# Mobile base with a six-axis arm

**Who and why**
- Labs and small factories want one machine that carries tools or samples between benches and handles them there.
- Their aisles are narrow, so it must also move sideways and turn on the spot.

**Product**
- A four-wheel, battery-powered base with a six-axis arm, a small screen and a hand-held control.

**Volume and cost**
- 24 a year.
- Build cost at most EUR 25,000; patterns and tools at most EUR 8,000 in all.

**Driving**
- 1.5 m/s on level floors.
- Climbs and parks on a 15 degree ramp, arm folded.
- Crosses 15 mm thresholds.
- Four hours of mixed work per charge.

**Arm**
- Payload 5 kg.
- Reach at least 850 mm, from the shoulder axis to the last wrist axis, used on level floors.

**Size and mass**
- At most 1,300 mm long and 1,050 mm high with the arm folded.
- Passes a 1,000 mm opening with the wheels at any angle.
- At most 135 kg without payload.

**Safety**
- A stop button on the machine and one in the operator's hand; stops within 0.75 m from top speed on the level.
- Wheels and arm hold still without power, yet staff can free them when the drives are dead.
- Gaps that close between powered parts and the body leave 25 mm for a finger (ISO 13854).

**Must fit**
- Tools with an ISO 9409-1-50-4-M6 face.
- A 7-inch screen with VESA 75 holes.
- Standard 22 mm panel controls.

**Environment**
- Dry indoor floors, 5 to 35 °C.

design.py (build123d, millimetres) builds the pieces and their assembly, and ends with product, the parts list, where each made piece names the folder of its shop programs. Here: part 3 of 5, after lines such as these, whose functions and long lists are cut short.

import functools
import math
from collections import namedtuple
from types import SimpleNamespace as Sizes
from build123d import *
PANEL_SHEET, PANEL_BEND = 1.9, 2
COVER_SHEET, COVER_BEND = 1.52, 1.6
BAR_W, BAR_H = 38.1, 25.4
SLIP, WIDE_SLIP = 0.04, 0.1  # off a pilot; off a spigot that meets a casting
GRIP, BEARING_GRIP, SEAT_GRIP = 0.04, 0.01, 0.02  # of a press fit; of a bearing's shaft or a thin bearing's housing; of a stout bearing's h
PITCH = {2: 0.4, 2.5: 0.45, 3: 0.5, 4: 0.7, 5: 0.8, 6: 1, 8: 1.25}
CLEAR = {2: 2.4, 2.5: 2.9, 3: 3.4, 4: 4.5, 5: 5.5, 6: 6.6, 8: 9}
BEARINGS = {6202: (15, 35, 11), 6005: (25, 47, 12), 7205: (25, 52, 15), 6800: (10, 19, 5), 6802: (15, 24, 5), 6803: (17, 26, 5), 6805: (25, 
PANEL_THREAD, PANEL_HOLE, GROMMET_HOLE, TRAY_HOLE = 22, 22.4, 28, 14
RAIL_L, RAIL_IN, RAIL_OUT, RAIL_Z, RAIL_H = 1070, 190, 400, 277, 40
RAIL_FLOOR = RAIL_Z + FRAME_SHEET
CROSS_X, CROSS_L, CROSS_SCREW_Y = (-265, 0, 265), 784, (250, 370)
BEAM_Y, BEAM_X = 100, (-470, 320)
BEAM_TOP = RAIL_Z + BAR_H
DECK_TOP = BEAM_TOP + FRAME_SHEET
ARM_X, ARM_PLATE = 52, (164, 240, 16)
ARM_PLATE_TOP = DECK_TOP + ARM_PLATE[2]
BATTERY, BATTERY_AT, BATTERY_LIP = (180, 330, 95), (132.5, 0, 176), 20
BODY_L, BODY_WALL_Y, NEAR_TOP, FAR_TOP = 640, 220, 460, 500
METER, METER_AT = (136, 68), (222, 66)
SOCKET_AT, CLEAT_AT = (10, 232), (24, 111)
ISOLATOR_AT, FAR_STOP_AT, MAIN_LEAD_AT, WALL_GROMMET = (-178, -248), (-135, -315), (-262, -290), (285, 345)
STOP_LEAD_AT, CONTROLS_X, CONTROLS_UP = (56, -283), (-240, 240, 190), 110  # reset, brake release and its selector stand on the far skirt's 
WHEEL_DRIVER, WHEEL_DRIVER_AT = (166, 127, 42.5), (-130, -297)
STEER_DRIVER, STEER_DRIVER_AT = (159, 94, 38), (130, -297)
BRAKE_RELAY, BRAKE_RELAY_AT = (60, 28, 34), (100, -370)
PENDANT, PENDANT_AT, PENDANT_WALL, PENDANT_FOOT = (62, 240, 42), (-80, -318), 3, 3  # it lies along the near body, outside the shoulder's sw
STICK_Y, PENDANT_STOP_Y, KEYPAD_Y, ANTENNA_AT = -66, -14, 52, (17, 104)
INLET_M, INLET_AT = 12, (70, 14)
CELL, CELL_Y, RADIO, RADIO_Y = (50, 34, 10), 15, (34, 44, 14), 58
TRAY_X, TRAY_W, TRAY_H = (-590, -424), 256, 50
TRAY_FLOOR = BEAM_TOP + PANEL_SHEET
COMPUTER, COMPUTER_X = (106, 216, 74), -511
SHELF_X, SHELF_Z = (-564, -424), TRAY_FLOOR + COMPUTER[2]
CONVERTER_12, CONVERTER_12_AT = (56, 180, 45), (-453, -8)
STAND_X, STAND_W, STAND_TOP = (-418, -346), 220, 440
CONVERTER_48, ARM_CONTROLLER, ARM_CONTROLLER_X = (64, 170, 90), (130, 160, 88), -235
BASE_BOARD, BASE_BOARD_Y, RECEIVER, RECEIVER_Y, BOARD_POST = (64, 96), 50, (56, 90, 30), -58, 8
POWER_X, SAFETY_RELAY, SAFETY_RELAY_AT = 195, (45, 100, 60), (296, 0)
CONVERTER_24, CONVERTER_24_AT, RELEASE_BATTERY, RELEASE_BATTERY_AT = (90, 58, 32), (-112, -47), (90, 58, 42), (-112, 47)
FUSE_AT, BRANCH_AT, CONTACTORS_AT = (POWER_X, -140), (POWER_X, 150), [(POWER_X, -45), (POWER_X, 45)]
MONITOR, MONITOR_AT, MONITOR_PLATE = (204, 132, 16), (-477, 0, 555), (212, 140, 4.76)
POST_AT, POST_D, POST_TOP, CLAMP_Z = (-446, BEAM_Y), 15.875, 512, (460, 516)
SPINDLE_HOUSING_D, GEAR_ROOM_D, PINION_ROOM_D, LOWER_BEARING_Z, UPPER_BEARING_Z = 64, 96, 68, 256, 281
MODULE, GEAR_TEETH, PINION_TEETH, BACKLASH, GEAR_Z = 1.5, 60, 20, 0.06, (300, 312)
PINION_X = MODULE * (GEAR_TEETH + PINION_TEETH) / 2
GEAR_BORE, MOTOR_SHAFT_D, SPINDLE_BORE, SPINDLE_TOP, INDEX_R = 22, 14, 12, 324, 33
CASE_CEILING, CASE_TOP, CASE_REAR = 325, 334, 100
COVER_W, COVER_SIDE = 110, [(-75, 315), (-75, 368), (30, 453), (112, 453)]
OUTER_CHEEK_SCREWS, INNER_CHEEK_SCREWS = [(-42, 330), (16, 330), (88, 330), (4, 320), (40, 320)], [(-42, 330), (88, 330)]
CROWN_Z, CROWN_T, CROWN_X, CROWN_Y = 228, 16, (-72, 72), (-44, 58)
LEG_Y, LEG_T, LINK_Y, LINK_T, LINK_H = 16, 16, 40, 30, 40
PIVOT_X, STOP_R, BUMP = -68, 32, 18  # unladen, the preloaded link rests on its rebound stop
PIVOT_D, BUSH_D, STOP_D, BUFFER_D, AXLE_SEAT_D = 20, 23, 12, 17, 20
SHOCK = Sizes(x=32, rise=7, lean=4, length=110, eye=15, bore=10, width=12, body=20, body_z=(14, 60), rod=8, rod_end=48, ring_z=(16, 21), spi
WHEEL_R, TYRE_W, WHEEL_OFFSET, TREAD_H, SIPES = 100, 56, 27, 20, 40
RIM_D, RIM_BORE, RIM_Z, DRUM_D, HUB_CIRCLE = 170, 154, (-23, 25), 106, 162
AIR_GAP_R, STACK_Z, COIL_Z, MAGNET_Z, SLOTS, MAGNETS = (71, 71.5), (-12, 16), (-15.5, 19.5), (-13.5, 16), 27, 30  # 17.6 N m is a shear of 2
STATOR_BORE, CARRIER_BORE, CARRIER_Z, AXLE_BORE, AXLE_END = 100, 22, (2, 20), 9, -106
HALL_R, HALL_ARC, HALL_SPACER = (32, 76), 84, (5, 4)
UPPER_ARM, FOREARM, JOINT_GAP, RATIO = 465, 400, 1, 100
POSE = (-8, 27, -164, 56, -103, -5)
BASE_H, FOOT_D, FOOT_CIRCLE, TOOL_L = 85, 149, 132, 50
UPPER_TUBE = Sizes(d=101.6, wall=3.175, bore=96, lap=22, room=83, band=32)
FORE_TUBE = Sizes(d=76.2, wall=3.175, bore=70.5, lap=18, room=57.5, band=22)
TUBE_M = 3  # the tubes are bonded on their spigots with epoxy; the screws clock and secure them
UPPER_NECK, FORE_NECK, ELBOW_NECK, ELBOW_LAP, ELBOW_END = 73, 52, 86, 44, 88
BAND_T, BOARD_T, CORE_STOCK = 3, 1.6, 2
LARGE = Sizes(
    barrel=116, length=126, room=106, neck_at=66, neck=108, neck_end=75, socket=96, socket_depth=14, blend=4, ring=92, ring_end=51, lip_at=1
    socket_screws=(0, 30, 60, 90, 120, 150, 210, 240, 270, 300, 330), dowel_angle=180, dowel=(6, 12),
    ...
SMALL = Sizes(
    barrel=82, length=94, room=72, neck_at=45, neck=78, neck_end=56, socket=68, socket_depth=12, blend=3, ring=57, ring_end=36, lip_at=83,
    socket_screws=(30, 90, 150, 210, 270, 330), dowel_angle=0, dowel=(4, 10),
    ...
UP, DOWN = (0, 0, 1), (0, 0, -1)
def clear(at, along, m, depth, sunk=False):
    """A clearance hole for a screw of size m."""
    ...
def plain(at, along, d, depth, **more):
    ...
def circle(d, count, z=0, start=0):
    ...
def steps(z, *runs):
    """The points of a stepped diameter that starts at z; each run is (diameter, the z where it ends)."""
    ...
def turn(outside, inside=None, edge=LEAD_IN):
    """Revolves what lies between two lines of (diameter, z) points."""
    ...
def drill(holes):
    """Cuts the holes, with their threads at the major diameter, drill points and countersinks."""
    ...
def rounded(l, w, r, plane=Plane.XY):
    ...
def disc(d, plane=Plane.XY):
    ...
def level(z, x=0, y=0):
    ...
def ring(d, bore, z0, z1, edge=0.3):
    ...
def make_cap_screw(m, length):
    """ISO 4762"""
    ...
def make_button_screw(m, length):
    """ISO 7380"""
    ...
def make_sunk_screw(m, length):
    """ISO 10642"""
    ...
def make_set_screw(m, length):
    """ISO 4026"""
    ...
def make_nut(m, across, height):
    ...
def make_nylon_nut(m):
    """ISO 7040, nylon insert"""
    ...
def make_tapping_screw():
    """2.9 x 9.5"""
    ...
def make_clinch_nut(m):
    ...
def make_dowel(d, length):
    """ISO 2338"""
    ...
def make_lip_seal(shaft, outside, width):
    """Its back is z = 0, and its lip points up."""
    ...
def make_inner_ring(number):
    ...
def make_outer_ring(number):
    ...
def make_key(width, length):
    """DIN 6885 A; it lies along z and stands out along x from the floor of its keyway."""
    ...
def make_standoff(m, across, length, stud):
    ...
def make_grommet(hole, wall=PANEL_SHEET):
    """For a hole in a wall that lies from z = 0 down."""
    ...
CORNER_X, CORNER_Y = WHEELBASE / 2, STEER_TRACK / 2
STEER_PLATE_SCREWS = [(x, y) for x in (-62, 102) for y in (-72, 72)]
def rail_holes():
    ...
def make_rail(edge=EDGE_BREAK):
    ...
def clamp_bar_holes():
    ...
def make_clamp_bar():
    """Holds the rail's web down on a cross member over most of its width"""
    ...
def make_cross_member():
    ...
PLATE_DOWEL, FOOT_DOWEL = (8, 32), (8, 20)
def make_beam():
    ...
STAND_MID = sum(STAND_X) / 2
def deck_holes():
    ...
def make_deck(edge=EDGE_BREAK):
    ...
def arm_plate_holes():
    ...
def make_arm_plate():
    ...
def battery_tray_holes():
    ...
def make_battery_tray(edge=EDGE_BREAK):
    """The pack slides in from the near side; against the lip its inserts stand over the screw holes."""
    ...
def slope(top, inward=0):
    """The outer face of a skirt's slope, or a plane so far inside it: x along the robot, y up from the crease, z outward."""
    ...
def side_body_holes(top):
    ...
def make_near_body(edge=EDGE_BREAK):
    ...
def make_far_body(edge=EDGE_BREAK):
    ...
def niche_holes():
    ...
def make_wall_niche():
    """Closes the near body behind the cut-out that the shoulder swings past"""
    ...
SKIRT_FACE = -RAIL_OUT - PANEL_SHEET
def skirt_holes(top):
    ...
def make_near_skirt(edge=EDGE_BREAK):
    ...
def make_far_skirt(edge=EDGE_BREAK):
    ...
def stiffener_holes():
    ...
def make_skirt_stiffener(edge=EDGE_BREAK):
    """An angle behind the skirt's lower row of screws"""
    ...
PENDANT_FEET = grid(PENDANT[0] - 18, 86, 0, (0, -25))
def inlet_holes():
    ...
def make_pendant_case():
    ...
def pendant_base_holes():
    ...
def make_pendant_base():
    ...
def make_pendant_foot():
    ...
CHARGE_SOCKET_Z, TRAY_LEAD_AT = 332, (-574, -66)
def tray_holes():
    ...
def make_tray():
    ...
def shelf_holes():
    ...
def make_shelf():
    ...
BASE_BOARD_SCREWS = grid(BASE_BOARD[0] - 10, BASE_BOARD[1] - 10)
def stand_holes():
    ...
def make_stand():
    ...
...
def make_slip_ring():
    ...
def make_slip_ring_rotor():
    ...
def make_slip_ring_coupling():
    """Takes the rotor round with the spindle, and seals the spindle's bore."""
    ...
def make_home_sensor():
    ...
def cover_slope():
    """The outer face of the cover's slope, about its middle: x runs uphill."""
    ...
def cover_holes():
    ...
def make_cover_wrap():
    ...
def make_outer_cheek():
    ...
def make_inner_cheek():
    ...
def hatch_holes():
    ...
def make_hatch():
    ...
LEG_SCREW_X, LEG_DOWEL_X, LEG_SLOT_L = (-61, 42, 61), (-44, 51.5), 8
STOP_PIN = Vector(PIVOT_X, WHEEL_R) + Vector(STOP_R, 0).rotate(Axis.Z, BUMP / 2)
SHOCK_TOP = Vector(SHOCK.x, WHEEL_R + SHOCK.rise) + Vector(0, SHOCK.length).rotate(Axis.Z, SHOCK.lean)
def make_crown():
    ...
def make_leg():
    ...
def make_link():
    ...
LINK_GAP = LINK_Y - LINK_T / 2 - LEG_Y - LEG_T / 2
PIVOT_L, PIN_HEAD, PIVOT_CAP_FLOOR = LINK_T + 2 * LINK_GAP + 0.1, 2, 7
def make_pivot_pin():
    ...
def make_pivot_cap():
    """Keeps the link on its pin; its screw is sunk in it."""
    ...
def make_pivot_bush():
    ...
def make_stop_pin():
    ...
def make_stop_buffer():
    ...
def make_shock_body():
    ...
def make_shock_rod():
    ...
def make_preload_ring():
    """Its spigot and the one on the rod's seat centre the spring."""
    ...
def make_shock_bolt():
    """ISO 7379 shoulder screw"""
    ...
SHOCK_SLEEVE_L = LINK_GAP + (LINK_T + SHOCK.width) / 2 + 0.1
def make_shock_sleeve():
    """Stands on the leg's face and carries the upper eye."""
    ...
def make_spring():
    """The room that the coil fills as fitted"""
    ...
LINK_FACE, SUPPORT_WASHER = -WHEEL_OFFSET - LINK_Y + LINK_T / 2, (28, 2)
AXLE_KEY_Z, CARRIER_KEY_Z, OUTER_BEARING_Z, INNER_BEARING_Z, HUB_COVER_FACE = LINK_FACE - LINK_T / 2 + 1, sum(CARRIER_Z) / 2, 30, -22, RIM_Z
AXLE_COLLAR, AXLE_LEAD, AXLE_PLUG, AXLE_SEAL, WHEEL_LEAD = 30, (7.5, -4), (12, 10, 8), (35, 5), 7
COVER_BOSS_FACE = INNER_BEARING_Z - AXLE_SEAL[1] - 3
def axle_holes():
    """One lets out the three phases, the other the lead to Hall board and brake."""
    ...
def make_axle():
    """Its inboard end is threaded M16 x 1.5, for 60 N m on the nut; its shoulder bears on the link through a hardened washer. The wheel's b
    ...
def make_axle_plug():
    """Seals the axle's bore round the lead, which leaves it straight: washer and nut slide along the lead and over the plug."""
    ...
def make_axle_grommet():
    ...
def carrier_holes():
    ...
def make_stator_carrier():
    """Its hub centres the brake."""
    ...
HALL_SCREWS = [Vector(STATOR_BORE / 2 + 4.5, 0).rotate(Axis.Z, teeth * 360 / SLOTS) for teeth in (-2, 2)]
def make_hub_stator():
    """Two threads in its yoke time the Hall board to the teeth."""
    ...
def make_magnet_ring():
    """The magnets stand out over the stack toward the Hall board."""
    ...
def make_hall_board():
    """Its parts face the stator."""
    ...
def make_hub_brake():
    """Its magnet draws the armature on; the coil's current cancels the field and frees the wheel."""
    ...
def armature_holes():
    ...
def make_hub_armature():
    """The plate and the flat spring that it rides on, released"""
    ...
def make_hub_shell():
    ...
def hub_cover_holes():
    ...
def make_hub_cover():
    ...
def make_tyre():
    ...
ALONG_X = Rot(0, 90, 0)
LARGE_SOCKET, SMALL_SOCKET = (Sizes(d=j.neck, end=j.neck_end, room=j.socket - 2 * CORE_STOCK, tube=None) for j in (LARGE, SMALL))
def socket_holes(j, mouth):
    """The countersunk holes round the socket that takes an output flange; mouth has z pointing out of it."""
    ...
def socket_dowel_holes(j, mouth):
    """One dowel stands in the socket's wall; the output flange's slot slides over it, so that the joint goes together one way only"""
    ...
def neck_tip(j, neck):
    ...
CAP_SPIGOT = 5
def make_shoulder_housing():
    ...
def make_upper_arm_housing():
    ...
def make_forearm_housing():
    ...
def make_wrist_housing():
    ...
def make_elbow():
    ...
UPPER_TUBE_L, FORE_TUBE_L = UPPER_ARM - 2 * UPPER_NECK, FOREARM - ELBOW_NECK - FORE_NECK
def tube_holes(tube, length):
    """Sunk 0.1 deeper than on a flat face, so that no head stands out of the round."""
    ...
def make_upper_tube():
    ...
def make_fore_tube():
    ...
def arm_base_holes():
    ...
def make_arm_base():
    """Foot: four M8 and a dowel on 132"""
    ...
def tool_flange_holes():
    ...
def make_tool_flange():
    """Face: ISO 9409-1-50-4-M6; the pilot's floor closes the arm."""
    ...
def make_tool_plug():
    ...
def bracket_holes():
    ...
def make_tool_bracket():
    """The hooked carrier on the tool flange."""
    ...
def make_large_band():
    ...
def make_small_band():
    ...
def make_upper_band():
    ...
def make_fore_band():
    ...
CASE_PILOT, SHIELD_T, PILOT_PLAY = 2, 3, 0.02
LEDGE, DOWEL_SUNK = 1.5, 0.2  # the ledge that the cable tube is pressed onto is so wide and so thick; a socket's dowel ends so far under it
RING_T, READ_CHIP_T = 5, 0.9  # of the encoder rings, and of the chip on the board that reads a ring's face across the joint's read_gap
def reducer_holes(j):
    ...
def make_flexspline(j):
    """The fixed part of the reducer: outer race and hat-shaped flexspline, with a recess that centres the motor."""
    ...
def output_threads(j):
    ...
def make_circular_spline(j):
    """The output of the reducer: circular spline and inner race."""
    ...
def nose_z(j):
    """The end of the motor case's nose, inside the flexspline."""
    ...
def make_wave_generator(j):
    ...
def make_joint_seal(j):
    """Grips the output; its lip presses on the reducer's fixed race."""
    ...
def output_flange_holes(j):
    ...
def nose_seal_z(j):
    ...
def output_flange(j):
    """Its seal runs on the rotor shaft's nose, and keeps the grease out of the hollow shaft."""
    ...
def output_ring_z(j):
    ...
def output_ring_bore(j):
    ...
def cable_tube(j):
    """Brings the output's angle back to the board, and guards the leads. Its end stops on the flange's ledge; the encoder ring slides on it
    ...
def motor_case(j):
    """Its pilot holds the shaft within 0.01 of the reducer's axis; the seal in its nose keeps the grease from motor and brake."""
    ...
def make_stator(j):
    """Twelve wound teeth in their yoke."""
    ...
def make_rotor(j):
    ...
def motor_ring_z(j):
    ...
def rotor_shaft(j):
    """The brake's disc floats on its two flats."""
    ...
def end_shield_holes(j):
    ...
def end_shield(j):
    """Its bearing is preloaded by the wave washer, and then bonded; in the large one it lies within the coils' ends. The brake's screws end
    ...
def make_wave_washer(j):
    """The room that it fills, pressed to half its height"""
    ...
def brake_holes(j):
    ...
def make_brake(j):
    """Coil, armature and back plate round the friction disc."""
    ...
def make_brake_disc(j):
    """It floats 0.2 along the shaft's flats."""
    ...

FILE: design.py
def make_motor_ring(j):
    return ring(j.encoder, j.encoder_bore, motor_ring_z(j), motor_ring_z(j) + RING_T)


def make_output_ring(j):
    return ring(j.encoder, output_ring_bore(j), output_ring_z(j), output_ring_z(j) + RING_T)


def board_outline(j):
    """It lies between the two encoder rings, round the cable tube."""
    with BuildSketch() as board:
        Circle(j.board / 2)
        Circle(math.ceil(j.tube + 1) / 2, mode=Mode.SUBTRACT)
    return board.sketch.face()


def joint_board(j):
    with BuildPart() as part:
        extrude(board_outline(j), BOARD_T, dir=UP)
        drill([plain(p, UP, j.post_m + 0.2, BOARD_T) for p in circle(j.post_circle, 3, 0, 60)])
    return part.part


def retainer_holes(j):
    return [clear(p, DOWN, j.post_m, j.tube_end - j.board_z - BOARD_T) for p in circle(j.post_circle, 3, j.tube_end, 60)]


def retainer(j):
    """A spider that stands on the board's screws and carries the cable tube's bearing, which is bonded in with epoxy as the tube centres it; the two are drawn off together."""
    _, seat, width = BEARINGS[j.tube_bearing]
    foot, leg = j.board_z + BOARD_T, 2 * j.post_m + 1.4
    with BuildPart() as part:
        extrude(disc(seat + 6, level(j.tube_end)), -width - 1.2)
        for p in circle(j.post_circle, 3, j.tube_end, 60):
            extrude(rounded(j.post_circle / 2, leg - 1, 0, Plane(Vector(p.X / 2, p.Y / 2, p.Z), x_dir=(p.X, p.Y, 0), z_dir=UP)), -4)
            extrude(disc(leg, Plane(p)), foot - j.tube_end)
        drill([plain((0, 0, j.tube_end), DOWN, seat + 0.4, width), plain((0, 0, j.tube_end), DOWN, seat - 3, width + 2)] + retainer_holes(j))
    return part.part


CAP_WALL, CAP_TOP = 2.6, 2
O_RING, O_GROOVE = 1.5, (2.3, 2)  # the groove takes so much off the diameter, and is so wide


def cap_holes(j):
    return [clear(p, DOWN, j.cap_m, j.cap_h / 2, True) for p in circle(j.cap_circle, 3, j.length + j.cap_h / 2, 60)]


def cap(j):
    z, spigot, top = j.length, j.cap_bore - 0.3, j.length + j.cap_h
    with BuildPart() as part:
        turn(steps(z - CAP_SPIGOT, (spigot, z - 3.5), (j.cap_bore - O_GROOVE[0], z - 3.5 + O_GROOVE[1]), (spigot, z), (j.barrel, z + j.cap_h / 2), (j.cap_bore - 0.4, top)),
             [*steps(z - CAP_SPIGOT, (spigot - 2 * CAP_WALL, top - CAP_TOP)), (0, top - CAP_TOP), (0, top)], 0.3)
        drill(cap_holes(j))
    return part.part


def make_cap_seal(j):
    with BuildPart() as part:
        Torus((j.cap_bore - O_RING) / 2, O_RING / 2)
    return part.part


def trim_ring(j):
    """Hides the cap's screws; it sits on adhesive tape, and is peeled off to reach them."""
    z0, z1, d = j.length + j.cap_h / 2, j.length + j.cap_h, j.barrel - 1
    with BuildPart() as part:
        turn([(d, z0), (d, z0 + 1), (d - j.cap_h + 3, z1)], [(j.cap_bore, z0), (j.cap_bore, z1 - 0.3), (j.cap_bore + 0.6, z1)], 0)
    return part.part


def make_large_output_flange():
    return output_flange(LARGE)


def make_large_cable_tube():
    return cable_tube(LARGE)


def make_large_motor_case():
    return motor_case(LARGE)


def make_large_rotor_shaft():
    return rotor_shaft(LARGE)


def make_large_end_shield():
    return end_shield(LARGE)


def make_large_joint_board():
    return joint_board(LARGE)


def make_large_retainer():
    return retainer(LARGE)


def make_large_cap():
    return cap(LARGE)


def make_large_trim_ring():
    return trim_ring(LARGE)


def make_small_output_flange():
    return output_flange(SMALL)


def make_small_cable_tube():
    return cable_tube(SMALL)


def make_small_motor_case():
    return motor_case(SMALL)


def make_small_rotor_shaft():
    return rotor_shaft(SMALL)


def make_small_end_shield():
    return end_shield(SMALL)


def make_small_joint_board():
    return joint_board(SMALL)


def make_small_retainer():
    return retainer(SMALL)


def make_small_cap():
    return cap(SMALL)


def make_small_trim_ring():
    return trim_ring(SMALL)


# ==== Where things stand

HERE, FLIP, UPRIGHT = Location(), Rot(180, 0, 0), Rot(90, 0, 0)
SIDES, TOPS = [HERE, Rot(0, 0, 180)], (NEAR_TOP, FAR_TOP)
CORNER_NAMES, HANDS = ("front near", "front far", "rear near", "rear far"), (1, -1, -1, 1)
CORNERS = [Pos(x * CORNER_X, y * CORNER_Y) * Rot(0, 0, 90 + 90 * x) for x in (-1, 1) for y in (-1, 1)]


def handed(place):
    """One place in each corner; place takes the hand, which is 1 where the corner's y points inboard."""
    return [corner * place(hand) for corner, hand in zip(CORNERS, HANDS)]


def at(frames, *places):
    return [frame * place for frame in frames for place in places]


def each(frames, piece):
    return [frame * piece for frame in frames]


def seats(frames, holes):
    """Where the heads of the screws in these holes bear."""
    return at(frames, *(Plane(h.at + h.along * (h.sink and (h.sink - 2.24 * next(m for m in CLEAR if CLEAR[m] == h.d)) / 2), z_dir=-h.along).location for h in holes))


def point(frame, *p):
    return [round(v, 3) for v in (frame * Pos(*p)).position]


def way(frame, *v):
    return [round(c, 6) for c in (frame * Pos(*v)).position - frame.position]


PINIONS = at(CORNERS, Pos(PINION_X, 0) * Rot(0, 0, 180 / PINION_TEETH))
HUBS = handed(lambda h: Pos(0, -h * WHEEL_OFFSET, WHEEL_R) * Rot(90 * h, 0, 0))
HALL_BOARDS = at(HUBS, Pos(0, 0, STACK_Z[0] - HALL_SPACER[1] - BOARD_T))
PIVOTS, STOP_PINS, SHOCK_SLEEVES = (handed(lambda h: Pos(x, h * (LEG_Y + LEG_T / 2), z) * Rot(-90 * h, 0, 0)) for x, z in ((PIVOT_X, WHEEL_R), (STOP_PIN.X, STOP_PIN.Y), (SHOCK_TOP.X, SHOCK_TOP.Y)))
SHOCKS = handed(lambda h: Pos(SHOCK.x, h * LINK_Y, WHEEL_R + SHOCK.rise) * Rot(0, -SHOCK.lean, 0))
SHOCK_BOLTS = handed(lambda h: Pos(SHOCK.x, h * (LINK_Y + LINK_T / 2), WHEEL_R + SHOCK.rise) * Rot(-90 * h, 0, 0))

HATCHES = at(CORNERS, cover_slope().location)
PENDANT_PLACE, SCREEN_PLACE = Pos(*PENDANT_AT, NEAR_TOP + PENDANT_FOOT) * Rot(0, 0, 90), Plane(MONITOR_AT, x_dir=(0, -1, 0), z_dir=(-1, 0, 0)).location
METER_PLACE, BASE_BOARD_PLACE = slope(NEAR_TOP).location * Pos(*METER_AT), Pos(STAND_MID, BASE_BOARD_Y, STAND_TOP - PANEL_SHEET + BOARD_POST)
STIFFENERS = [side * slope(top, PANEL_SHEET).location * Pos(0, 20) for side, top in zip(SIDES, TOPS)]
STOPS = [SIDES[1] * Pos(*FAR_STOP_AT, FAR_TOP), PENDANT_PLACE * Pos(0, PENDANT_STOP_Y, PENDANT[2])]
ISOLATOR_PLACE, STICK_PLACE = Pos(*ISOLATOR_AT, NEAR_TOP), PENDANT_PLACE * Pos(0, STICK_Y, PENDANT[2])
RESET_PLACE, RELEASE_PLACE, SELECTOR_PLACE = CONTROLS = [SIDES[1] * slope(FAR_TOP).location * Pos(x, CONTROLS_UP) for x in CONTROLS_X]
INLET_PLACE, CLAMP_BARS = seats([PENDANT_PLACE], inlet_holes())[0], at(SIDES, *(Pos(x, 0, RAIL_FLOOR) for x in CROSS_X))
SOCKET_PLACE = Pos(SOCKET_AT[0], SKIRT_FACE, SOCKET_AT[1]) * UPRIGHT
CHARGE_PLACE = Plane((TRAY_X[0], 0, CHARGE_SOCKET_Z), x_dir=(0, -1, 0), z_dir=(-1, 0, 0)).location

# The arm: H is each joint's housing, O its output
ARM_FOOT = Pos(ARM_X, 0, ARM_PLATE_TOP)
ONTO_OUTPUT = Pos(0, 0, -SMALL.neck_end - JOINT_GAP) * Rot(0, -90, 0) * Pos(0, 0, -SMALL.neck_at)
O1 = ARM_FOOT * Pos(0, 0, BASE_H + JOINT_GAP)
H1 = O1 * Rot(0, 0, 90 + POSE[0])
O2 = H1 * neck_tip(LARGE, LARGE_SOCKET) * Pos(0, 0, JOINT_GAP)
H2 = O2 * Rot(0, 0, 180 + POSE[1])
H3 = H2 * Pos(UPPER_ARM, 0, 0) * Rot(0, 0, 180)
O3 = H3 * Rot(0, 0, 180 + POSE[2])
ELBOW = O3 * Pos(0, 0, -JOINT_GAP - ELBOW_END)
H4 = ELBOW * Pos(FOREARM, 0, SMALL.neck_at) * Rot(0, 180, 0)
O4 = H4 * Rot(0, 0, POSE[3])
H5 = O4 * ONTO_OUTPUT
O5 = H5 * Rot(0, 0, POSE[4])
H6 = O5 * ONTO_OUTPUT
O6 = H6 * Rot(0, 0, POSE[5])
BIG, BIG_OUT, LITTLE, LITTLE_OUT = [H1, H2, H3], [O1, O2, O3], [H4, H5, H6], [O4, O5, O6]
UPPER_TUBE_PLACE, FORE_TUBE_PLACE = H2 * Pos(UPPER_NECK, 0, LARGE.neck_at) * ALONG_X, ELBOW * Pos(ELBOW_NECK, 0, 0) * ALONG_X

# Screws that have no self-locking nut go in with medium thread locker
CAP, BUTTON, SUNK, GRUB = "ISO4762", "ISO7380", "ISO10642", "ISO4026"
SCREWS = {
    "Rail screw": (CAP, 6, 25), "Beam screw": (CAP, 8, 45), "Arm plate bolt": (CAP, 8, 60), "Arm plate screw": (CAP, 8, 35), "Deck screw": (BUTTON, 5, 16),
    "Tray bolt": (CAP, 6, 40), "Battery tray screw": (CAP, 6, 12), "Battery screw": (BUTTON, 6, 10), "Driver screw": (BUTTON, 4, 10), "Deck unit screw": (BUTTON, 4, 10),
    "Computer screw": (BUTTON, 4, 8), "Shelf screw": (BUTTON, 4, 8), "Converter screw": (BUTTON, 4, 8), "Receiver screw": (BUTTON, 4, 8), "Stand screw": (BUTTON, 4, 8), "Base board screw": (BUTTON, 3, 6),
    "Monitor screw": (BUTTON, 4, 12), "Clamp screw": (SUNK, 4, 12), "Clamp set screw": (GRUB, 6, 8), "Body screw": (BUTTON, 4, 8), "Skirt screw": (BUTTON, 4, 8), "Stiffener screw": (BUTTON, 4, 8),
    "Skirt rail screw": (BUTTON, 4, 8), "Niche screw": (BUTTON, 4, 8), "Cleat screw": (BUTTON, 4, 6), "Meter screw": (BUTTON, 3, 5),
    "Corner screw": (CAP, 6, 12), "Spindle housing screw": (CAP, 5, 16), "Gear case screw": (CAP, 6, 65), "Gearmotor screw": (CAP, 5, 16), "Pinion set screw": (GRUB, 4, 6), "Slip ring screw": (CAP, 3, 10), "Grease plug": (CAP, 6, 8),
    "Cover screw": (BUTTON, 4, 8), "Hatch screw": (BUTTON, 3, 12), "Spindle screw": (BUTTON, 6, 20), "Leg screw": (CAP, 6, 30), "Pivot screw": (CAP, 8, 20),
    "Shock screw": (CAP, 6, 35), "Hub screw": (BUTTON, 4, 12), "Hub brake screw": (CAP, 4, 16), "Armature screw": (SUNK, 4, 10), "Hall screw": (BUTTON, 3, 12),
    "Foot screw": (CAP, 8, 25), "Large socket screw": (SUNK, 4, 12), "Small socket screw": (SUNK, 4, 12),
    "Upper tube screw": (SUNK, TUBE_M, 10), "Fore tube screw": (SUNK, TUBE_M, 10), "Bracket screw": (BUTTON, 6, 10),
    **{f"{size} {name}": value for size, j in (("Large", LARGE), ("Small", SMALL)) for name, value in {
        "reducer screw": (CAP, j.reducer_m, j.reducer_screw), "output screw": (CAP, j.reducer_m, j.output_screw), "brake screw": (SUNK, j.brake_m, j.brake_screw),
        "retainer screw": (CAP, j.post_m, j.retainer_screw), "cap screw": (SUNK, j.cap_m, j.cap_screw)}.items()}}
COUNT = {}


def screws(name, places):
    kind, m, length = SCREWS[name]
    COUNT[name] = len(places)
    return each(places, {CAP: make_cap_screw, BUTTON: make_button_screw, SUNK: make_sunk_screw, GRUB: make_set_screw}[kind](m, length))


def on_sides(holes, kind):
    return [place for side, top in zip(SIDES, TOPS) for place in seats([side], holes(top)[kind])]


def cover_screw_holes(hand):
    sides = ((-hand, OUTER_CHEEK_SCREWS), (hand, INNER_CHEEK_SCREWS))
    return [clear((x, side * COVER_W / 2, z), (0, -side, 0), 4, COVER_SHEET) for side, row in sides for x, z in row] + cover_holes()["nose"]


def motor_bearings(frames, j):
    return at(frames, *(Pos(0, 0, z) for z in j.bearing_z))


def tube_bearings(frames, j):
    return at(frames, Pos(0, 0, j.tube_end - BEARINGS[j.tube_bearing][2]))


def posts(frames, j):
    return each(seats(frames, end_shield_holes(j)["posts"]), make_standoff(j.post_m, j.post_af, j.board_z - j.case_end - SHIELD_T, SHIELD_T + 6))


def socket_dowels(outputs, j):
    return at(seats(outputs, socket_dowel_holes(j, Pos(0, 0, -JOINT_GAP))), Pos(0, 0, -j.dowel[1] - DOWEL_SUNK))


def case_seals(frames, j):
    return each(at(frames, Pos(0, 0, nose_z(j) + j.case_seal[1]) * FLIP), make_lip_seal(BEARINGS[j.bearing][0] + BEARING_GRIP, *j.case_seal))


def nose_seals(outputs, j):
    return each(at(outputs, Pos(0, 0, nose_seal_z(j))), make_lip_seal(j.wave_bore - SLIP, *j.nose_seal))


def cap_seals(frames, j):
    return each(at(frames, Pos(0, 0, j.length - 3.5 + O_GROOVE[1] / 2)), make_cap_seal(j))


if __name__ == "__main__":
    large_band, small_band = make_large_band(), make_small_band()
    below_large, below_small = Pos(0, 0, -JOINT_GAP - LARGE.socket_depth + 1), Pos(0, 0, -JOINT_GAP - SMALL.socket_depth + 0.5)
    spindle_bearings = at(CORNERS, Pos(0, 0, LOWER_BEARING_Z), Pos(0, 0, UPPER_BEARING_Z))
    assembly = Compound(children=[
        *each([Pos(x, 0, RAIL_Z - BAR_H) for x in CROSS_X], make_cross_member()),  # Cross member
        *each(SIDES, make_rail()),  # Rail
        *each(seats(SIDES, rail_holes()["nuts"]), make_clinch_nut(4)),  # Rail nut
        *each(CLAMP_BARS, make_clamp_bar()),  # Clamp bar
        *screws("Rail screw", seats(CLAMP_BARS, clamp_bar_holes())),  # Rail screw
        *each([Pos(0, y, RAIL_Z) for y in (-BEAM_Y, BEAM_Y)], make_beam()),  # Beam
        HERE * make_deck(),  # Deck-1
        *each(seats([HERE], deck_holes()["nuts"]), make_clinch_nut(4)),  # Deck nut
        *screws("Beam screw", seats([HERE], deck_holes()["cross"])),  # Beam screw
        *screws("Deck screw", seats([HERE], deck_holes()["front"])),  # Deck screw
        Pos(ARM_X, 0, DECK_TOP) * make_arm_plate(),  # Arm plate-1
        *screws("Arm plate bolt", seats([Pos(ARM_X, 0, DECK_TOP)], arm_plate_holes()[:2])),  # Arm plate bolt
        *screws("Arm plate screw", seats([Pos(ARM_X, 0, DECK_TOP)], arm_plate_holes()[2:4])),  # Arm plate screw
        *each([Pos(ARM_X, y, BEAM_TOP - 14) for y in (-BEAM_Y, BEAM_Y)], make_dowel(*PLATE_DOWEL)),  # Plate dowel
        HERE * make_battery_tray(),  # Battery tray-1
        *screws("Battery tray screw", seats([HERE], battery_tray_holes()["hang"])),  # Battery tray screw
        Pos(*BATTERY_AT) * make_battery(),  # Battery-1
        *screws("Battery screw", seats([HERE], battery_tray_holes()["pack"])),  # Battery screw
        *each(at(SIDES, Pos(*WHEEL_DRIVER_AT, RAIL_FLOOR)), make_wheel_driver()),  # Wheel driver
        *each(at(SIDES, Pos(*STEER_DRIVER_AT, RAIL_FLOOR)), make_steering_driver()),  # Steering driver
        *each(at(SIDES, Pos(*BRAKE_RELAY_AT, RAIL_FLOOR)), make_brake_relay()),  # Brake relay
        *screws("Driver screw", seats(SIDES, rail_holes()["drivers"])),  # Driver screw
        Pos(ARM_CONTROLLER_X, 0, DECK_TOP) * make_arm_controller(),  # Arm controller-1
        Pos(STAND_MID, 0, DECK_TOP) * make_converter_48(),  # Converter 48 V-1
        *each([Pos(*place, DECK_TOP) for place in CONTACTORS_AT], make_contactor()),  # Contactor
        Pos(*FUSE_AT, DECK_TOP) * make_fuse_holder(),  # Fuse holder-1
        Pos(*BRANCH_AT, DECK_TOP) * make_branch_fuse_block(),  # Branch fuse block-1
        Pos(*SAFETY_RELAY_AT, DECK_TOP) * make_safety_relay(),  # Safety relay-1
        Pos(*CONVERTER_24_AT, DECK_TOP) * make_converter_24(),  # Converter 24 V-1
        Pos(*RELEASE_BATTERY_AT, DECK_TOP) * make_release_battery(),  # Release battery-1
        *screws("Deck unit screw", seats([HERE], deck_holes()["units"])),  # Deck unit screw
        HERE * make_stand(),  # Stand-1
        *screws("Stand screw", seats([HERE], stand_holes()["feet"])),  # Stand screw
        *each([Pos(h.at) for h in stand_holes()["board"]], ring(4.2, 3, 0, BOARD_POST, 0)),  # Board standoff
        BASE_BOARD_PLACE * make_base_board(),  # Base board-1
        *screws("Base board screw", [BASE_BOARD_PLACE * Pos(p.X, p.Y, BOARD_T) for p in BASE_BOARD_SCREWS]),  # Base board screw
        Pos(STAND_MID, RECEIVER_Y, STAND_TOP) * make_receiver(),  # Receiver-1
        *screws("Receiver screw", seats([HERE], stand_holes()["receiver"])),  # Receiver screw
        HERE * make_tray(),  # Tray-1
        *screws("Tray bolt", [Pos(POST_AT[0], y, RAIL_Z) * FLIP for y in (-BEAM_Y, BEAM_Y)]),  # Tray bolt
        Pos(POST_AT[0], -BEAM_Y, TRAY_FLOOR) * make_nylon_nut(6),  # Tray nut-1
        CHARGE_PLACE * make_charge_socket(),  # Charge socket-1
        Pos(COMPUTER_X, 0, TRAY_FLOOR) * make_computer(),  # Computer-1
        *screws("Computer screw", seats([HERE], tray_holes()["computer"])),  # Computer screw
        HERE * make_shelf(),  # Shelf-1
        *screws("Shelf screw", seats([HERE], shelf_holes()["computer"])),  # Shelf screw
        Pos(*CONVERTER_12_AT, SHELF_Z + PANEL_SHEET) * make_converter_12(),  # Converter 12 V-1
        *screws("Converter screw", seats([HERE], shelf_holes()["converter"])),  # Converter screw
        Pos(*POST_AT, TRAY_FLOOR) * make_monitor_post(),  # Monitor post-1
        Pos(*POST_AT) * make_monitor_clamp(),  # Monitor clamp-1
        *screws("Clamp set screw", [Pos(POST_AT[0] + POST_D / 2 + 8, POST_AT[1], h.at.Z) * ALONG_X for h in clamp_holes()["set"]]),  # Clamp set screw
        SCREEN_PLACE * make_monitor_plate(),  # Monitor plate-1
        *screws("Clamp screw", seats([SCREEN_PLACE], monitor_plate_holes()["clamp"])),  # Clamp screw
        SCREEN_PLACE * make_monitor(),  # Monitor-1
        SCREEN_PLACE * make_screen(),  # Screen-1
        *screws("Monitor screw", seats([SCREEN_PLACE], monitor_plate_holes()["vesa"])),  # Monitor screw
        SIDES[0] * make_near_body(),  # Near body-1
        SIDES[1] * make_far_body(),  # Far body-1
        *screws("Body screw", on_sides(side_body_holes, "foot")),  # Body screw
        *each(on_sides(side_body_holes, "nuts"), make_clinch_nut(4)),  # Clinch nut
        *each(on_sides(side_body_holes, "grommets"), make_grommet(GROMMET_HOLE)),  # Grommet
        *each(on_sides(side_body_holes, "stop_lead"), make_grommet(TRAY_HOLE)),  # Top grommet
        HERE * make_wall_niche(),  # Wall niche-1
        *each(seats([HERE], niche_holes()), make_clinch_nut(4)),  # Niche nut
        *screws("Niche screw", on_sides(side_body_holes, "niche")),  # Niche screw
        Pos(*TRAY_LEAD_AT, TRAY_FLOOR) * make_grommet(TRAY_HOLE),  # Tray grommet-1
        SIDES[0] * make_near_skirt(),  # Near skirt-1
        SIDES[1] * make_far_skirt(),  # Far skirt-1
        *each(STIFFENERS, make_skirt_stiffener()),  # Skirt stiffener
        *each(seats(STIFFENERS, stiffener_holes()), make_clinch_nut(4)),  # Stiffener nut
        *screws("Skirt screw", on_sides(skirt_holes, "upper")),  # Skirt screw
        *screws("Stiffener screw", on_sides(skirt_holes, "lower")),  # Stiffener screw
        *screws("Skirt rail screw", on_sides(skirt_holes, "rail")),  # Skirt rail screw
        Pos(CLEAT_AT[0], -RAIL_OUT, CLEAT_AT[1]) * Rot(-90, 0, 0) * make_cable_cleat(),  # Cable cleat-1
        *screws("Cleat screw", on_sides(skirt_holes, "cleat")),  # Cleat screw
        METER_PLACE * make_meter(),  # Meter-1
        METER_PLACE * make_readout(),  # Readout-1
        *screws("Meter screw", on_sides(skirt_holes, "meter")),  # Meter screw
        SOCKET_PLACE * make_pendant_socket(),  # Pendant socket-1
        ISOLATOR_PLACE * make_isolator(),  # Isolator-1
        ISOLATOR_PLACE * make_isolator_knob(),  # Isolator knob-1
        *each(STOPS, make_stop_switch()),  # Stop switch
        *each(STOPS, make_stop_knob()),  # Stop knob
        STICK_PLACE * make_joystick(),  # Joystick-1
        RESET_PLACE * make_collared_switch(),  # Reset switch-1
        RESET_PLACE * make_button(),  # Reset button-1
        RELEASE_PLACE * make_collared_switch(),  # Brake release switch-1
        RELEASE_PLACE * make_button(),  # Brake release button-1
        SELECTOR_PLACE * make_collared_switch(),  # Brake selector-1
        SELECTOR_PLACE * make_selector_knob(),  # Brake selector knob-1
        *each(at([CHARGE_PLACE, SOCKET_PLACE, ISOLATOR_PLACE * FLIP * Pos(0, 0, PANEL_SHEET), STOPS[0], *CONTROLS], Pos(0, 0, -PANEL_SHEET) * FLIP), make_panel_nut()),  # Panel nut
        *each(at([STOPS[1], STICK_PLACE], Pos(0, 0, -PENDANT_WALL) * FLIP), make_panel_nut()),  # Panel nut
        PENDANT_PLACE * make_pendant_case(),  # Pendant case-1
        PENDANT_PLACE * make_pendant_base(),  # Pendant base-1
        *each(seats([PENDANT_PLACE], pendant_base_holes()), make_tapping_screw()),  # Pendant case screw
        *each([PENDANT_PLACE * Pos(p) for p in PENDANT_FEET], make_pendant_foot()),  # Pendant foot
        INLET_PLACE * make_pendant_inlet(),  # Pendant inlet-1
        INLET_PLACE * Pos(0, 0, -PENDANT_WALL) * FLIP * make_nut(INLET_M, 15, 3),  # Inlet nut-1
        PENDANT_PLACE * Pos(0, KEYPAD_Y, PENDANT[2]) * make_keypad(),  # Keypad-1
        PENDANT_PLACE * Pos(0, RADIO_Y, PANEL_SHEET) * make_pendant_radio(),  # Pendant radio-1
        PENDANT_PLACE * Pos(0, CELL_Y, PANEL_SHEET) * make_pendant_cell(),  # Pendant cell-1
        PENDANT_PLACE * Pos(*ANTENNA_AT, PENDANT[2]) * make_antenna(),  # Antenna-1
        PENDANT_PLACE * Pos(*ANTENNA_AT, PENDANT[2] - PENDANT_WALL) * FLIP * make_nut(6, 10, 3.2),  # Antenna nut-1

        *each(CORNERS, make_steering_plate()),  # Steering plate
        *screws("Corner screw", at(CORNERS, *(Pos(x, y, RAIL_FLOOR) for x, y in STEER_PLATE_SCREWS))),  # Corner screw
        *each(CORNERS, make_spindle_housing()),  # Spindle housing
        *screws("Spindle housing screw", seats(CORNERS, spindle_housing_holes())),  # Spindle housing screw
        *each(spindle_bearings, make_inner_ring(7205)),  # Spindle bearing inner
        *each(spindle_bearings, make_outer_ring(7205)),  # Spindle bearing outer
        *each(CORNERS, make_bearing_spacer()),  # Bearing spacer
        *each(CORNERS, make_spindle()),  # Spindle
        *screws("Spindle screw", seats(CORNERS, spindle_holes()["screws"])),  # Spindle screw
        *each(at(CORNERS, Pos(SPINDLE_CIRCLE / 2, 0, CROWN_TOP - 10)), make_dowel(*SPINDLE_DOWEL)),  # Spindle dowel
        *each(at(CORNERS, Pos(GEAR_BORE / 2 - 3.5, 0, GEAR_KEY_Z)), make_key(*GEAR_KEY)),  # Gear key
        *each(CORNERS, make_steering_gear()),  # Steering gear
        *each(at(CORNERS, Pos(0, 0, GEAR_HUB_TOP)), make_lock_nut()),  # Lock nut
        *each(CORNERS, make_gear_case()),  # Gear case
        *screws("Gear case screw", seats(CORNERS, gear_case_holes()["plate"])),  # Gear case screw
        *screws("Grease plug", seats(CORNERS, gear_case_holes()["grease"])),  # Grease plug
        *each(at(CORNERS, Pos(PINION_X, 0, CASE_TOP)), make_gearmotor()),  # Gearmotor
        *each(at(PINIONS, Pos(0, 0, CASE_TOP)), make_gearmotor_shaft()),  # Gearmotor shaft
        *screws("Gearmotor screw", seats(CORNERS, gear_case_holes()["motor"])),  # Gearmotor screw
        *each(at(PINIONS, Pos(MOTOR_SHAFT_D / 2 - 3, 0, PINION_KEY_Z)), make_key(*SHAFT_KEY)),  # Pinion key
        *each(PINIONS, make_pinion()),  # Pinion
        *screws("Pinion set screw", at(PINIONS, Pos(0, -0.01) * seats([HERE], pinion_holes())[0])),  # Pinion set screw
        *each(at(CORNERS, Pos(0, 0, CASE_TOP)), make_slip_ring()),  # Slip ring
        *each(at(CORNERS, Pos(0, 0, CASE_TOP)), make_slip_ring_rotor()),  # Slip ring rotor
        *each(CORNERS, make_slip_ring_coupling()),  # Slip ring coupling
        *screws("Slip ring screw", seats(at(CORNERS, Pos(0, 0, CASE_TOP)), slip_ring_holes())),  # Slip ring screw
        *each(at(CORNERS, Pos(-INDEX_R, 0, GEAR_Z[1] + 1.2)), make_home_sensor()),  # Home sensor
        *each(at(CORNERS, Pos(-INDEX_R, 0, CASE_TOP)), make_nut(8, 13, 4)),  # Sensor nut
        *each(CORNERS, make_cover_wrap()),  # Cover wrap
        *each(handed(lambda h: Pos(0, -h * (COVER_W - COVER_SHEET) / 2) * UPRIGHT), make_outer_cheek()),  # Outer cheek
        *each(handed(lambda h: Pos(0, h * (COVER_W - COVER_SHEET) / 2) * UPRIGHT), make_inner_cheek()),  # Inner cheek
        *screws("Cover screw", [place for corner, hand in zip(CORNERS, HANDS) for place in seats([corner], cover_screw_holes(hand))]),  # Cover screw
        *each(seats(CORNERS, cover_holes()["nuts"]), make_clinch_nut(3)),  # Hatch nut
        *each(HATCHES, make_hatch()),  # Hatch
        *screws("Hatch screw", seats(HATCHES, hatch_holes())),  # Hatch screw

        *each(handed(lambda h: Pos(0, 0, CROWN_Z + CROWN_T / 2) * Rot(90 - 90 * h, 0, 0)), make_crown()),  # Crown
        *each(handed(lambda h: Pos(0, h * LEG_Y) * UPRIGHT), make_leg()),  # Leg
        *screws("Leg screw", at(handed(lambda h: Pos(0, h * LEG_Y, CROWN_TOP)), *(Pos(x, 0) for x in LEG_SCREW_X))),  # Leg screw
        *each(at(handed(lambda h: Pos(0, h * LEG_Y, CROWN_Z - LEG_DOWEL[1] / 2)), *(Pos(x, 0) for x in LEG_DOWEL_X)), make_dowel(*LEG_DOWEL)),  # Leg dowel
        *each(handed(lambda h: Pos(0, h * LINK_Y, WHEEL_R) * UPRIGHT), make_link()),  # Link
        *each(at(PIVOTS, Pos(0, 0, LINK_GAP) * FLIP, Pos(0, 0, LINK_GAP + LINK_T)), make_pivot_bush()),  # Pivot bush
        *each(PIVOTS, make_pivot_pin()),  # Pivot pin
        *each(at(PIVOTS, Pos(0, 0, PIVOT_L)), make_pivot_cap()),  # Pivot cap
        *screws("Pivot screw", at(PIVOTS, Pos(0, 0, PIVOT_L + PIVOT_CAP_FLOOR))),  # Pivot screw
        *each(STOP_PINS, make_stop_pin()),  # Stop pin
        *each(at(STOP_PINS, Pos(0, 0, 3)), make_stop_buffer()),  # Stop buffer
        *each(SHOCKS, make_shock_body()),  # Shock body
        *each(SHOCKS, make_shock_rod()),  # Shock rod
        *each(SHOCKS, make_preload_ring()),  # Preload ring
        *each(at(SHOCKS, Pos(0, 0, SHOCK.ring_z[1])), make_spring()),  # Spring
        *each(SHOCK_BOLTS, make_shock_bolt()),  # Shock bolt
        *each(at(SHOCK_BOLTS, Pos(0, 0, -LINK_T) * FLIP), make_nylon_nut(8)),  # Shock nut
        *each(SHOCK_SLEEVES, make_shock_sleeve()),  # Shock sleeve
        *each(at(SHOCK_SLEEVES, Pos(0, 0, SHOCK_SLEEVE_L)), ring(12, 6.4, 0, 1.6, 0)),  # Shock washer
        *screws("Shock screw", at(SHOCK_SLEEVES, Pos(0, 0, SHOCK_SLEEVE_L + 1.6))),  # Shock screw

        *each(HUBS, make_axle()),  # Axle
        *each(at(HUBS, Pos(AXLE_SEAT_D / 2 - 3.5, 0, AXLE_KEY_Z)), make_key(*AXLE_KEY)),  # Axle key
        *each(HUBS, ring(SUPPORT_WASHER[0], AXLE_SEAT_D + 0.1, LINK_FACE, LINK_FACE + SUPPORT_WASHER[1], 0)),  # Support washer
        *each(at(HUBS, Pos(0, 0, LINK_FACE - LINK_T) * FLIP), ring(30, 17, 0, 3, 0)),  # Axle washer
        *each(at(HUBS, Pos(0, 0, LINK_FACE - LINK_T - 3) * FLIP), make_nylon_nut(16)),  # Axle nut
        *each(HUBS, make_axle_plug()),  # Axle plug
        *each(seats(HUBS, axle_holes()), make_axle_grommet()),  # Axle grommet
        *each(at(HUBS, Pos(CARRIER_BORE / 2 - 3.5, 0, CARRIER_KEY_Z)), make_key(*CARRIER_KEY)),  # Carrier key
        *each(HUBS, make_stator_carrier()),  # Stator carrier
        *each(HUBS, make_hub_stator()),  # Hub stator
        *each(at(HUBS, *(Pos(p) for p in HALL_SCREWS)), ring(HALL_SPACER[0], 3.2, STACK_Z[0] - HALL_SPACER[1], STACK_Z[0], 0)),  # Hall spacer
        *each(HALL_BOARDS, make_hall_board()),  # Hall board
        *screws("Hall screw", at(HALL_BOARDS, *(Pos(p) * FLIP for p in HALL_SCREWS))),  # Hall screw
        *each(HUBS, make_hub_brake()),  # Hub brake
        *screws("Hub brake screw", seats(HUBS, carrier_holes()["brake"])),  # Hub brake screw
        *each(HUBS, make_hub_armature()),  # Hub armature
        *screws("Armature screw", seats(HUBS, armature_holes())),  # Armature screw
        *each(HUBS, make_hub_shell()),  # Hub shell
        *each(HUBS, make_magnet_ring()),  # Magnet ring
        *each(at(HUBS, Pos(0, 0, OUTER_BEARING_Z)), make_inner_ring(6202)),  # Shell bearing inner
        *each(at(HUBS, Pos(0, 0, OUTER_BEARING_Z)), make_outer_ring(6202)),  # Shell bearing outer
        *each(HUBS, make_hub_cover()),  # Hub cover
        *each(at(HUBS, Pos(0, 0, INNER_BEARING_Z)), make_inner_ring(6005)),  # Cover bearing inner
        *each(at(HUBS, Pos(0, 0, INNER_BEARING_Z)), make_outer_ring(6005)),  # Cover bearing outer

        *each(at(HUBS, Pos(0, 0, COVER_BOSS_FACE)), make_lip_seal(BEARINGS[6005][0] - 0.05, *AXLE_SEAL)),  # Axle seal
        *screws("Hub screw", seats(HUBS, hub_cover_holes())),  # Hub screw
        *each(HUBS, make_tyre()),  # Tyre

        ARM_FOOT * make_arm_base(),  # Arm base-1
        *screws("Foot screw", seats([ARM_FOOT], arm_base_holes()["foot"])),  # Foot screw
        ARM_FOOT * Pos(FOOT_CIRCLE / 2, 0, -FOOT_DOWEL[1] / 2) * make_dowel(*FOOT_DOWEL),  # Foot dowel-1
        H1 * make_shoulder_housing(),  # Shoulder housing-1
        *each([H2, H3], make_upper_arm_housing()),  # Upper arm housing
        UPPER_TUBE_PLACE * make_upper_tube(),  # Upper tube-1
        *screws("Upper tube screw", seats([UPPER_TUBE_PLACE], tube_holes(UPPER_TUBE, UPPER_TUBE_L))),  # Upper tube screw
        ELBOW * make_elbow(),  # Elbow-1
        FORE_TUBE_PLACE * make_fore_tube(),  # Fore tube-1
        *screws("Fore tube screw", seats([FORE_TUBE_PLACE], tube_holes(FORE_TUBE, FORE_TUBE_L))),  # Fore tube screw
        H4 * make_forearm_housing(),  # Forearm housing-1
        *each([H5, H6], make_wrist_housing()),  # Wrist housing
        O6 * make_tool_flange(),  # Tool flange-1
        O6 * seats([HERE], tool_flange_holes()["plug"])[0] * make_tool_plug(),  # Tool plug-1
        O6 * make_tool_bracket(),  # Tool bracket-1
        *screws("Bracket screw", seats([O6], bracket_holes()["flange"])),  # Bracket screw
        *screws("Large socket screw", seats(BIG_OUT, socket_holes(LARGE, Pos(0, 0, -JOINT_GAP)))),  # Large socket screw
        *screws("Small socket screw", seats(LITTLE_OUT, socket_holes(SMALL, Pos(0, 0, -JOINT_GAP)))),  # Small socket screw
        *each(socket_dowels(BIG_OUT, LARGE), make_dowel(*LARGE.dowel)),  # Large socket dowel
        *each(socket_dowels(LITTLE_OUT, SMALL), make_dowel(*SMALL.dowel)),  # Small socket dowel
        *each(at([O1, O3], below_large), large_band),  # Large white band
        O2 * below_large * large_band,  # Large black band-1
        *each(at([O4, O5], below_small), small_band),  # Small white band
        O6 * below_small * small_band,  # Small black band-1
        *each(at([UPPER_TUBE_PLACE], Pos(0, 0, UPPER_TUBE.lap - UPPER_TUBE.band), Pos(0, 0, UPPER_TUBE_L - UPPER_TUBE.lap)), make_upper_band()),  # Upper band
        *each(at([FORE_TUBE_PLACE], Pos(0, 0, ELBOW_LAP + 2 - FORE_TUBE.band), Pos(0, 0, FORE_TUBE_L + 2 - FORE_TUBE.band)), make_fore_band()),  # Fore band

        *each(BIG, make_flexspline(LARGE)),  # Large flexspline
        *each(BIG_OUT, make_circular_spline(LARGE)),  # Large circular spline
        *each(BIG, make_wave_generator(LARGE)),  # Large wave generator
        *screws("Large reducer screw", seats(BIG, reducer_holes(LARGE))),  # Large reducer screw
        *each(BIG_OUT, make_joint_seal(LARGE)),  # Large joint seal
        *each(BIG_OUT, make_large_output_flange()),  # Large output flange
        *screws("Large output screw", seats(BIG_OUT, output_flange_holes(LARGE)["reducer"])),  # Large output screw
        *each(BIG_OUT, make_large_cable_tube()),  # Large cable tube
        *nose_seals(BIG_OUT, LARGE),  # Large nose seal
        *each(BIG, make_large_motor_case()),  # Large motor case
        *case_seals(BIG, LARGE),  # Large case seal
        *each(BIG, make_stator(LARGE)),  # Large stator
        *each(BIG, make_rotor(LARGE)),  # Large rotor
        *each(BIG, make_large_rotor_shaft()),  # Large rotor shaft
        *each(motor_bearings(BIG, LARGE), make_inner_ring(LARGE.bearing)),  # Large motor bearing inner
        *each(motor_bearings(BIG, LARGE), make_outer_ring(LARGE.bearing)),  # Large motor bearing outer
        *each(BIG, make_wave_washer(LARGE)),  # Large wave washer
        *each(BIG, make_large_end_shield()),  # Large end shield
        *posts(BIG, LARGE),  # Large standoff
        *each(BIG, make_brake(LARGE)),  # Large brake
        *each(BIG, make_brake_disc(LARGE)),  # Large brake disc
        *screws("Large brake screw", seats(BIG, brake_holes(LARGE))),  # Large brake screw
        *each(BIG, make_motor_ring(LARGE)),  # Large motor encoder ring
        *each(at(BIG, Pos(0, 0, LARGE.board_z)), make_large_joint_board()),  # Large joint board
        *each(BIG_OUT, make_output_ring(LARGE)),  # Large output encoder ring
        *each(BIG, make_large_retainer()),  # Large retainer
        *each(tube_bearings(BIG_OUT, LARGE), make_inner_ring(LARGE.tube_bearing)),  # Large tube bearing inner
        *each(tube_bearings(BIG, LARGE), make_outer_ring(LARGE.tube_bearing)),  # Large tube bearing outer
        *screws("Large retainer screw", seats(BIG, retainer_holes(LARGE))),  # Large retainer screw
        *each(BIG, make_large_cap()),  # Large cap
        *cap_seals(BIG, LARGE),  # Large cap seal
        *screws("Large cap screw", seats(BIG, cap_holes(LARGE))),  # Large cap screw
        *each(BIG, make_large_trim_ring()),  # Large trim ring

        *each(LITTLE, make_flexspline(SMALL)),  # Small flexspline
        *each(LITTLE_OUT, make_circular_spline(SMALL)),  # Small circular spline
        *each(LITTLE, make_wave_generator(SMALL)),  # Small wave generator
        *screws("Small reducer screw", seats(LITTLE, reducer_holes(SMALL))),  # Small reducer screw
        *each(LITTLE_OUT, make_joint_seal(SMALL)),  # Small joint seal
        *each(LITTLE_OUT, make_small_output_flange()),  # Small output flange
        *screws("Small output screw", seats(LITTLE_OUT, output_flange_holes(SMALL)["reducer"])),  # Small output screw
        *each(LITTLE_OUT, make_small_cable_tube()),  # Small cable tube
        *nose_seals(LITTLE_OUT, SMALL),  # Small nose seal
        *each(LITTLE, make_small_motor_case()),  # Small motor case
        *case_seals(LITTLE, SMALL),  # Small case seal
        *each(LITTLE, make_stator(SMALL)),  # Small stator
        *each(LITTLE, make_rotor(SMALL)),  # Small rotor
        *each(LITTLE, make_small_rotor_shaft()),  # Small rotor shaft
        *each(motor_bearings(LITTLE, SMALL), make_inner_ring(SMALL.bearing)),  # Small motor bearing inner
        *each(motor_bearings(LITTLE, SMALL), make_outer_ring(SMALL.bearing)),  # Small motor bearing outer
        *each(LITTLE, make_wave_washer(SMALL)),  # Small wave washer
        *each(LITTLE, make_small_end_shield()),  # Small end shield
        *posts(LITTLE, SMALL),  # Small standoff
        *each(LITTLE, make_brake(SMALL)),  # Small brake
        *each(LITTLE, make_brake_disc(SMALL)),  # Small brake disc
        *screws("Small brake screw", seats(LITTLE, brake_holes(SMALL))),  # Small brake screw
        *each(LITTLE, make_motor_ring(SMALL)),  # Small motor encoder ring
        *each(at(LITTLE, Pos(0, 0, SMALL.board_z)), make_small_joint_board()),  # Small joint board
        *each(LITTLE_OUT, make_output_ring(SMALL)),  # Small output encoder ring
        *each(LITTLE, make_small_retainer()),  # Small retainer
        *each(tube_bearings(LITTLE_OUT, SMALL), make_inner_ring(SMALL.tube_bearing)),  # Small tube bearing inner
        *each(tube_bearings(LITTLE, SMALL), make_outer_ring(SMALL.tube_bearing)),  # Small tube bearing outer
        *screws("Small retainer screw", seats(LITTLE, retainer_holes(SMALL))),  # Small retainer screw
        *each(LITTLE, make_small_cap()),  # Small cap
        *cap_seals(LITTLE, SMALL),  # Small cap seal
        *screws("Small cap screw", seats(LITTLE, cap_holes(SMALL))),  # Small cap screw
        *each(LITTLE, make_small_trim_ring()),  # Small trim ring
    ])

    # ==== Pieces

    WHITE, BLACK, ANODISED, BARE = "#f1f1f3 paint", "#24262b paint", "#1d1e22 anodised aluminium", "aluminium"
    PLATE, SHEET, CASTING = "aluminium 6061-T6", "aluminium 5052-H32", "aluminium A356"

    def made(material, finish, *names):
        return {name: {"folder": name.lower().replace(" ", "_"), "material": material, "finish": finish} for name in names}

    def threads(holes):
        return [{"male": False, "d": h.thread, "pitch": h.pitch, "from": list(h.at), "to": list(h.at + h.along * h.thread_depth)} for h in holes]

    def thread(male, d, pitch, z0, z1):
        return {"male": male, "d": d, "pitch": pitch, "from": [0, 0, z0], "to": [0, 0, z1]}

    def bought(name, finish, grams, material="steel", **more):
        return {"bought": name, "finish": finish, "material": material, "grams": grams, **more}

    def box(name, what, finish, grams, material="aluminium"):
        return {name: bought(what, finish, grams, material, threads=threads(UNIT_THREADS[name]))}

    def rings(name, number):
        return {f"{name} {ring}": {"bought": f"BEARING {number}"} for ring in ("inner", "outer")}

    def shaft_seal(shaft, outside, width):
        return bought(f"shaft seal {shaft}x{outside}x{width}", "black rubber", round(0.002 * (outside ** 2 - shaft ** 2) * width / 2, 1), "rubber NBR")

    def joint_pieces(size, j, reducer, motor, brake, grams):
        post = j.board_z - j.case_end - SHIELD_T
        return {f"{size} {name}": piece for name, piece in {
            "flexspline": bought(reducer, "steel", grams[0]), "circular spline": bought(reducer, "steel", grams[1], threads=threads(output_threads(j))), "wave generator": bought(reducer, "steel", grams[2]),
            "stator": bought(motor, "copper", grams[3]), "rotor": bought(motor, "blackened steel", grams[4]), "brake": bought(brake, "blackened steel", grams[5]), "brake disc": bought(brake, "steel", grams[6]),
            "joint seal": bought(f"axial lip seal for a {j.output} shaft", "black rubber", 2, "rubber NBR"), "cap seal": {"bought": f"ORING {j.cap_bore - 2 * O_RING:g}x{O_RING}"},
            "case seal": shaft_seal(BEARINGS[j.bearing][0], *j.case_seal), "nose seal": shaft_seal(j.wave_bore, *j.nose_seal),
            "socket dowel": {"bought": "ISO2338 {}x{}".format(*j.dowel)},
            "wave washer": bought(f"wave spring washer for a {BEARINGS[j.bearing][1]} bearing, free height 2", "steel", 1, "spring steel"),
            "standoff": bought(f"hex standoff M{j.post_m}x{post} male-female", "steel", 4, threads=[thread(True, j.post_m, PITCH[j.post_m], 0, -SHIELD_T - 6), thread(False, j.post_m, PITCH[j.post_m], post, post - 8)]),
            **{f"{name} encoder ring": bought(f"two-track nonius encoder ring {j.encoder} on a steel hub, bore {bore}, 32 pole pairs, poles {j.pole} wide, absolute", "dark grey plastic", round(0.02 * (j.encoder ** 2 - bore ** 2)))
               for name, bore in (("motor", j.encoder_bore), ("output", output_ring_bore(j)))},
            **rings("motor bearing", j.bearing), **rings("tube bearing", j.tube_bearing)}.items()}

    both = lambda *names: [f"{size} {name}" for size in ("Large", "Small") for name in names]
    panel = lambda depth=14: [thread(True, PANEL_THREAD, 1, 0, -depth)]
    DAMPER, SHELL_BEARING = "oil damper for a coil-over shock absorber, 110 mm eye to eye, 32 mm stroke", "deep groove ball bearing 6202-2RS-C3, 15x35x11"
    WHEEL_BRAKE, MAIN_SWITCH, SPINDLE_BEARING = "permanent-magnet brake, closed without power, 24 V 16 W, 12 Nm", "battery isolator switch 58 V 100 A with M8 studs and boots", "angular contact ball bearing 7205-B-2RS, 25x52x15"
    GEARMOTOR, HUB_MOTOR = "brushless servo gearmotor 36 V 100 W, planetary 32:1, 16-bit encoder", f"frameless outer-rotor motor {RIM_BORE}x{STACK_Z[1] - STACK_Z[0]}, 36 V 300 W, 17.6 Nm, {SLOTS} slots, {MAGNETS} magnets"
    SLIP_RING, STOP, DISPLAY, READER = "slip ring, 3 x 20 A and 8 x 2 A", "emergency stop switch 22 mm, latching, 2 NC 36 V 3 A", "monitor 7 inch 12 V 6 W, VESA 75", "panel meter 36 V 1 W with keys"
    RESET, RELEASE, SELECTOR = "push button 22 mm, 1 NO 36 V 3 A", "hold-to-run push button 22 mm, 1 NO 24 V 6 A and 2 NC", "rotary switch 22 mm, 8 positions, 24 V 6 A"
    pieces = {
        **made(SHEET, WHITE, "Rail", "Deck", "Tray", "Shelf", "Stand", "Near body", "Far body", "Wall niche", "Near skirt", "Far skirt"),
        **made(SHEET, BARE, "Battery tray", "Skirt stiffener", "Pendant base", "Tool bracket"),
        **made(PLATE, BARE, "Cross member", "Clamp bar", "Beam", "Arm plate", "Monitor post", "Monitor plate", "Spindle housing", "Stator carrier", "Tool flange", *both("output flange", "cable tube", "motor case", "end shield")),
        **made(PLATE, ANODISED, "Monitor clamp", "Steering plate", "Gear case", "Crown", "Leg", "Link", "Hub shell", "Hub cover"),
        **made(PLATE, "#3b3e47 paint", "Hatch"), **made("steel DC01", BLACK, "Cover wrap", "Outer cheek", "Inner cheek"),
        **made("steel C45", "blackened steel", "Spindle", "Bearing spacer", "Pivot pin", "Pivot cap", "Stop pin", "Shock sleeve", "Axle"), **made("steel C45", "steel", *both("rotor shaft")),
        **made("alloy steel 42CrMo4", "blackened steel", "Steering gear", "Pinion"), **made("spring steel", "blackened steel", "Spring"),
        **made(CASTING, WHITE, "Shoulder housing", "Upper arm housing", "Elbow", "Forearm housing", "Wrist housing"), **made(PLATE, WHITE, "Arm base", "Upper tube", "Fore tube"),
        **made("ABS", "#ececee plastic", *both("cap")), **made(PLATE, "#e2552a anodised aluminium", *both("trim ring")),
        **made("PA12", "#e4e3da plastic", "Pendant case"), **made("PA12", "dark grey plastic", *both("retainer")), **made("FR4", "green", "Base board", "Hall board", *both("joint board")),
        **made("rubber EPDM", "#6f7480 rubber", "Upper band"), **made("rubber EPDM", "black rubber", "Fore band"),
        **{f"{size} {colour} band": {"folder": f"{size.lower()}_band", "material": "rubber EPDM", "finish": finish} for size in ("Large", "Small") for colour, finish in (("white", "#f1f1f3 rubber"), ("black", "black rubber"))},
        **{name: {"bought": f"{kind} M{m}x{length}"} for name, (kind, m, length) in SCREWS.items()},
        **{name: {"bought": standard} for name, standard in {
            "Tray nut": "ISO7040 M6", "Shock nut": "ISO7040 M8", "Axle nut": "ISO10511 M16x1.5", "Antenna nut": "ISO4035 M6", "Sensor nut": "ISO4035 M8x1", "Axle washer": "ISO7089 M16",
            **{name: "CLINCH M4" for name in ("Clinch nut", "Rail nut", "Deck nut", "Stiffener nut", "Niche nut")}, "Hatch nut": "CLINCH M3",
            "Board standoff": f"STANDOFF M3x{BOARD_POST}", "Pendant case screw": "TAPPING 2.9x9.5", "Pendant foot": f"FOOT 10x{PENDANT_FOOT}", "Shock washer": "ISO7089 M6",
            **{f"{name} dowel": "ISO2338 {}x{}".format(*size) for name, size in (("Plate", PLATE_DOWEL), ("Foot", FOOT_DOWEL), ("Spindle", SPINDLE_DOWEL), ("Leg", LEG_DOWEL))}}.items()},
        "Spindle bearing inner": bought(SPINDLE_BEARING, "steel", 50), "Spindle bearing outer": bought(SPINDLE_BEARING, "steel", 80),
        "Shell bearing inner": bought(SHELL_BEARING, "steel", 13), "Shell bearing outer": bought(SHELL_BEARING, "steel", 32), **rings("Cover bearing", 6005),
        **box("Battery", "lithium-ion battery 36 V 30 Ah, 80 A, in a case with M6 inserts and a handle, with main fuse, 15 A charge fuse, protection circuit and thermistor", "#27406e plastic", 7500, "ABS"),
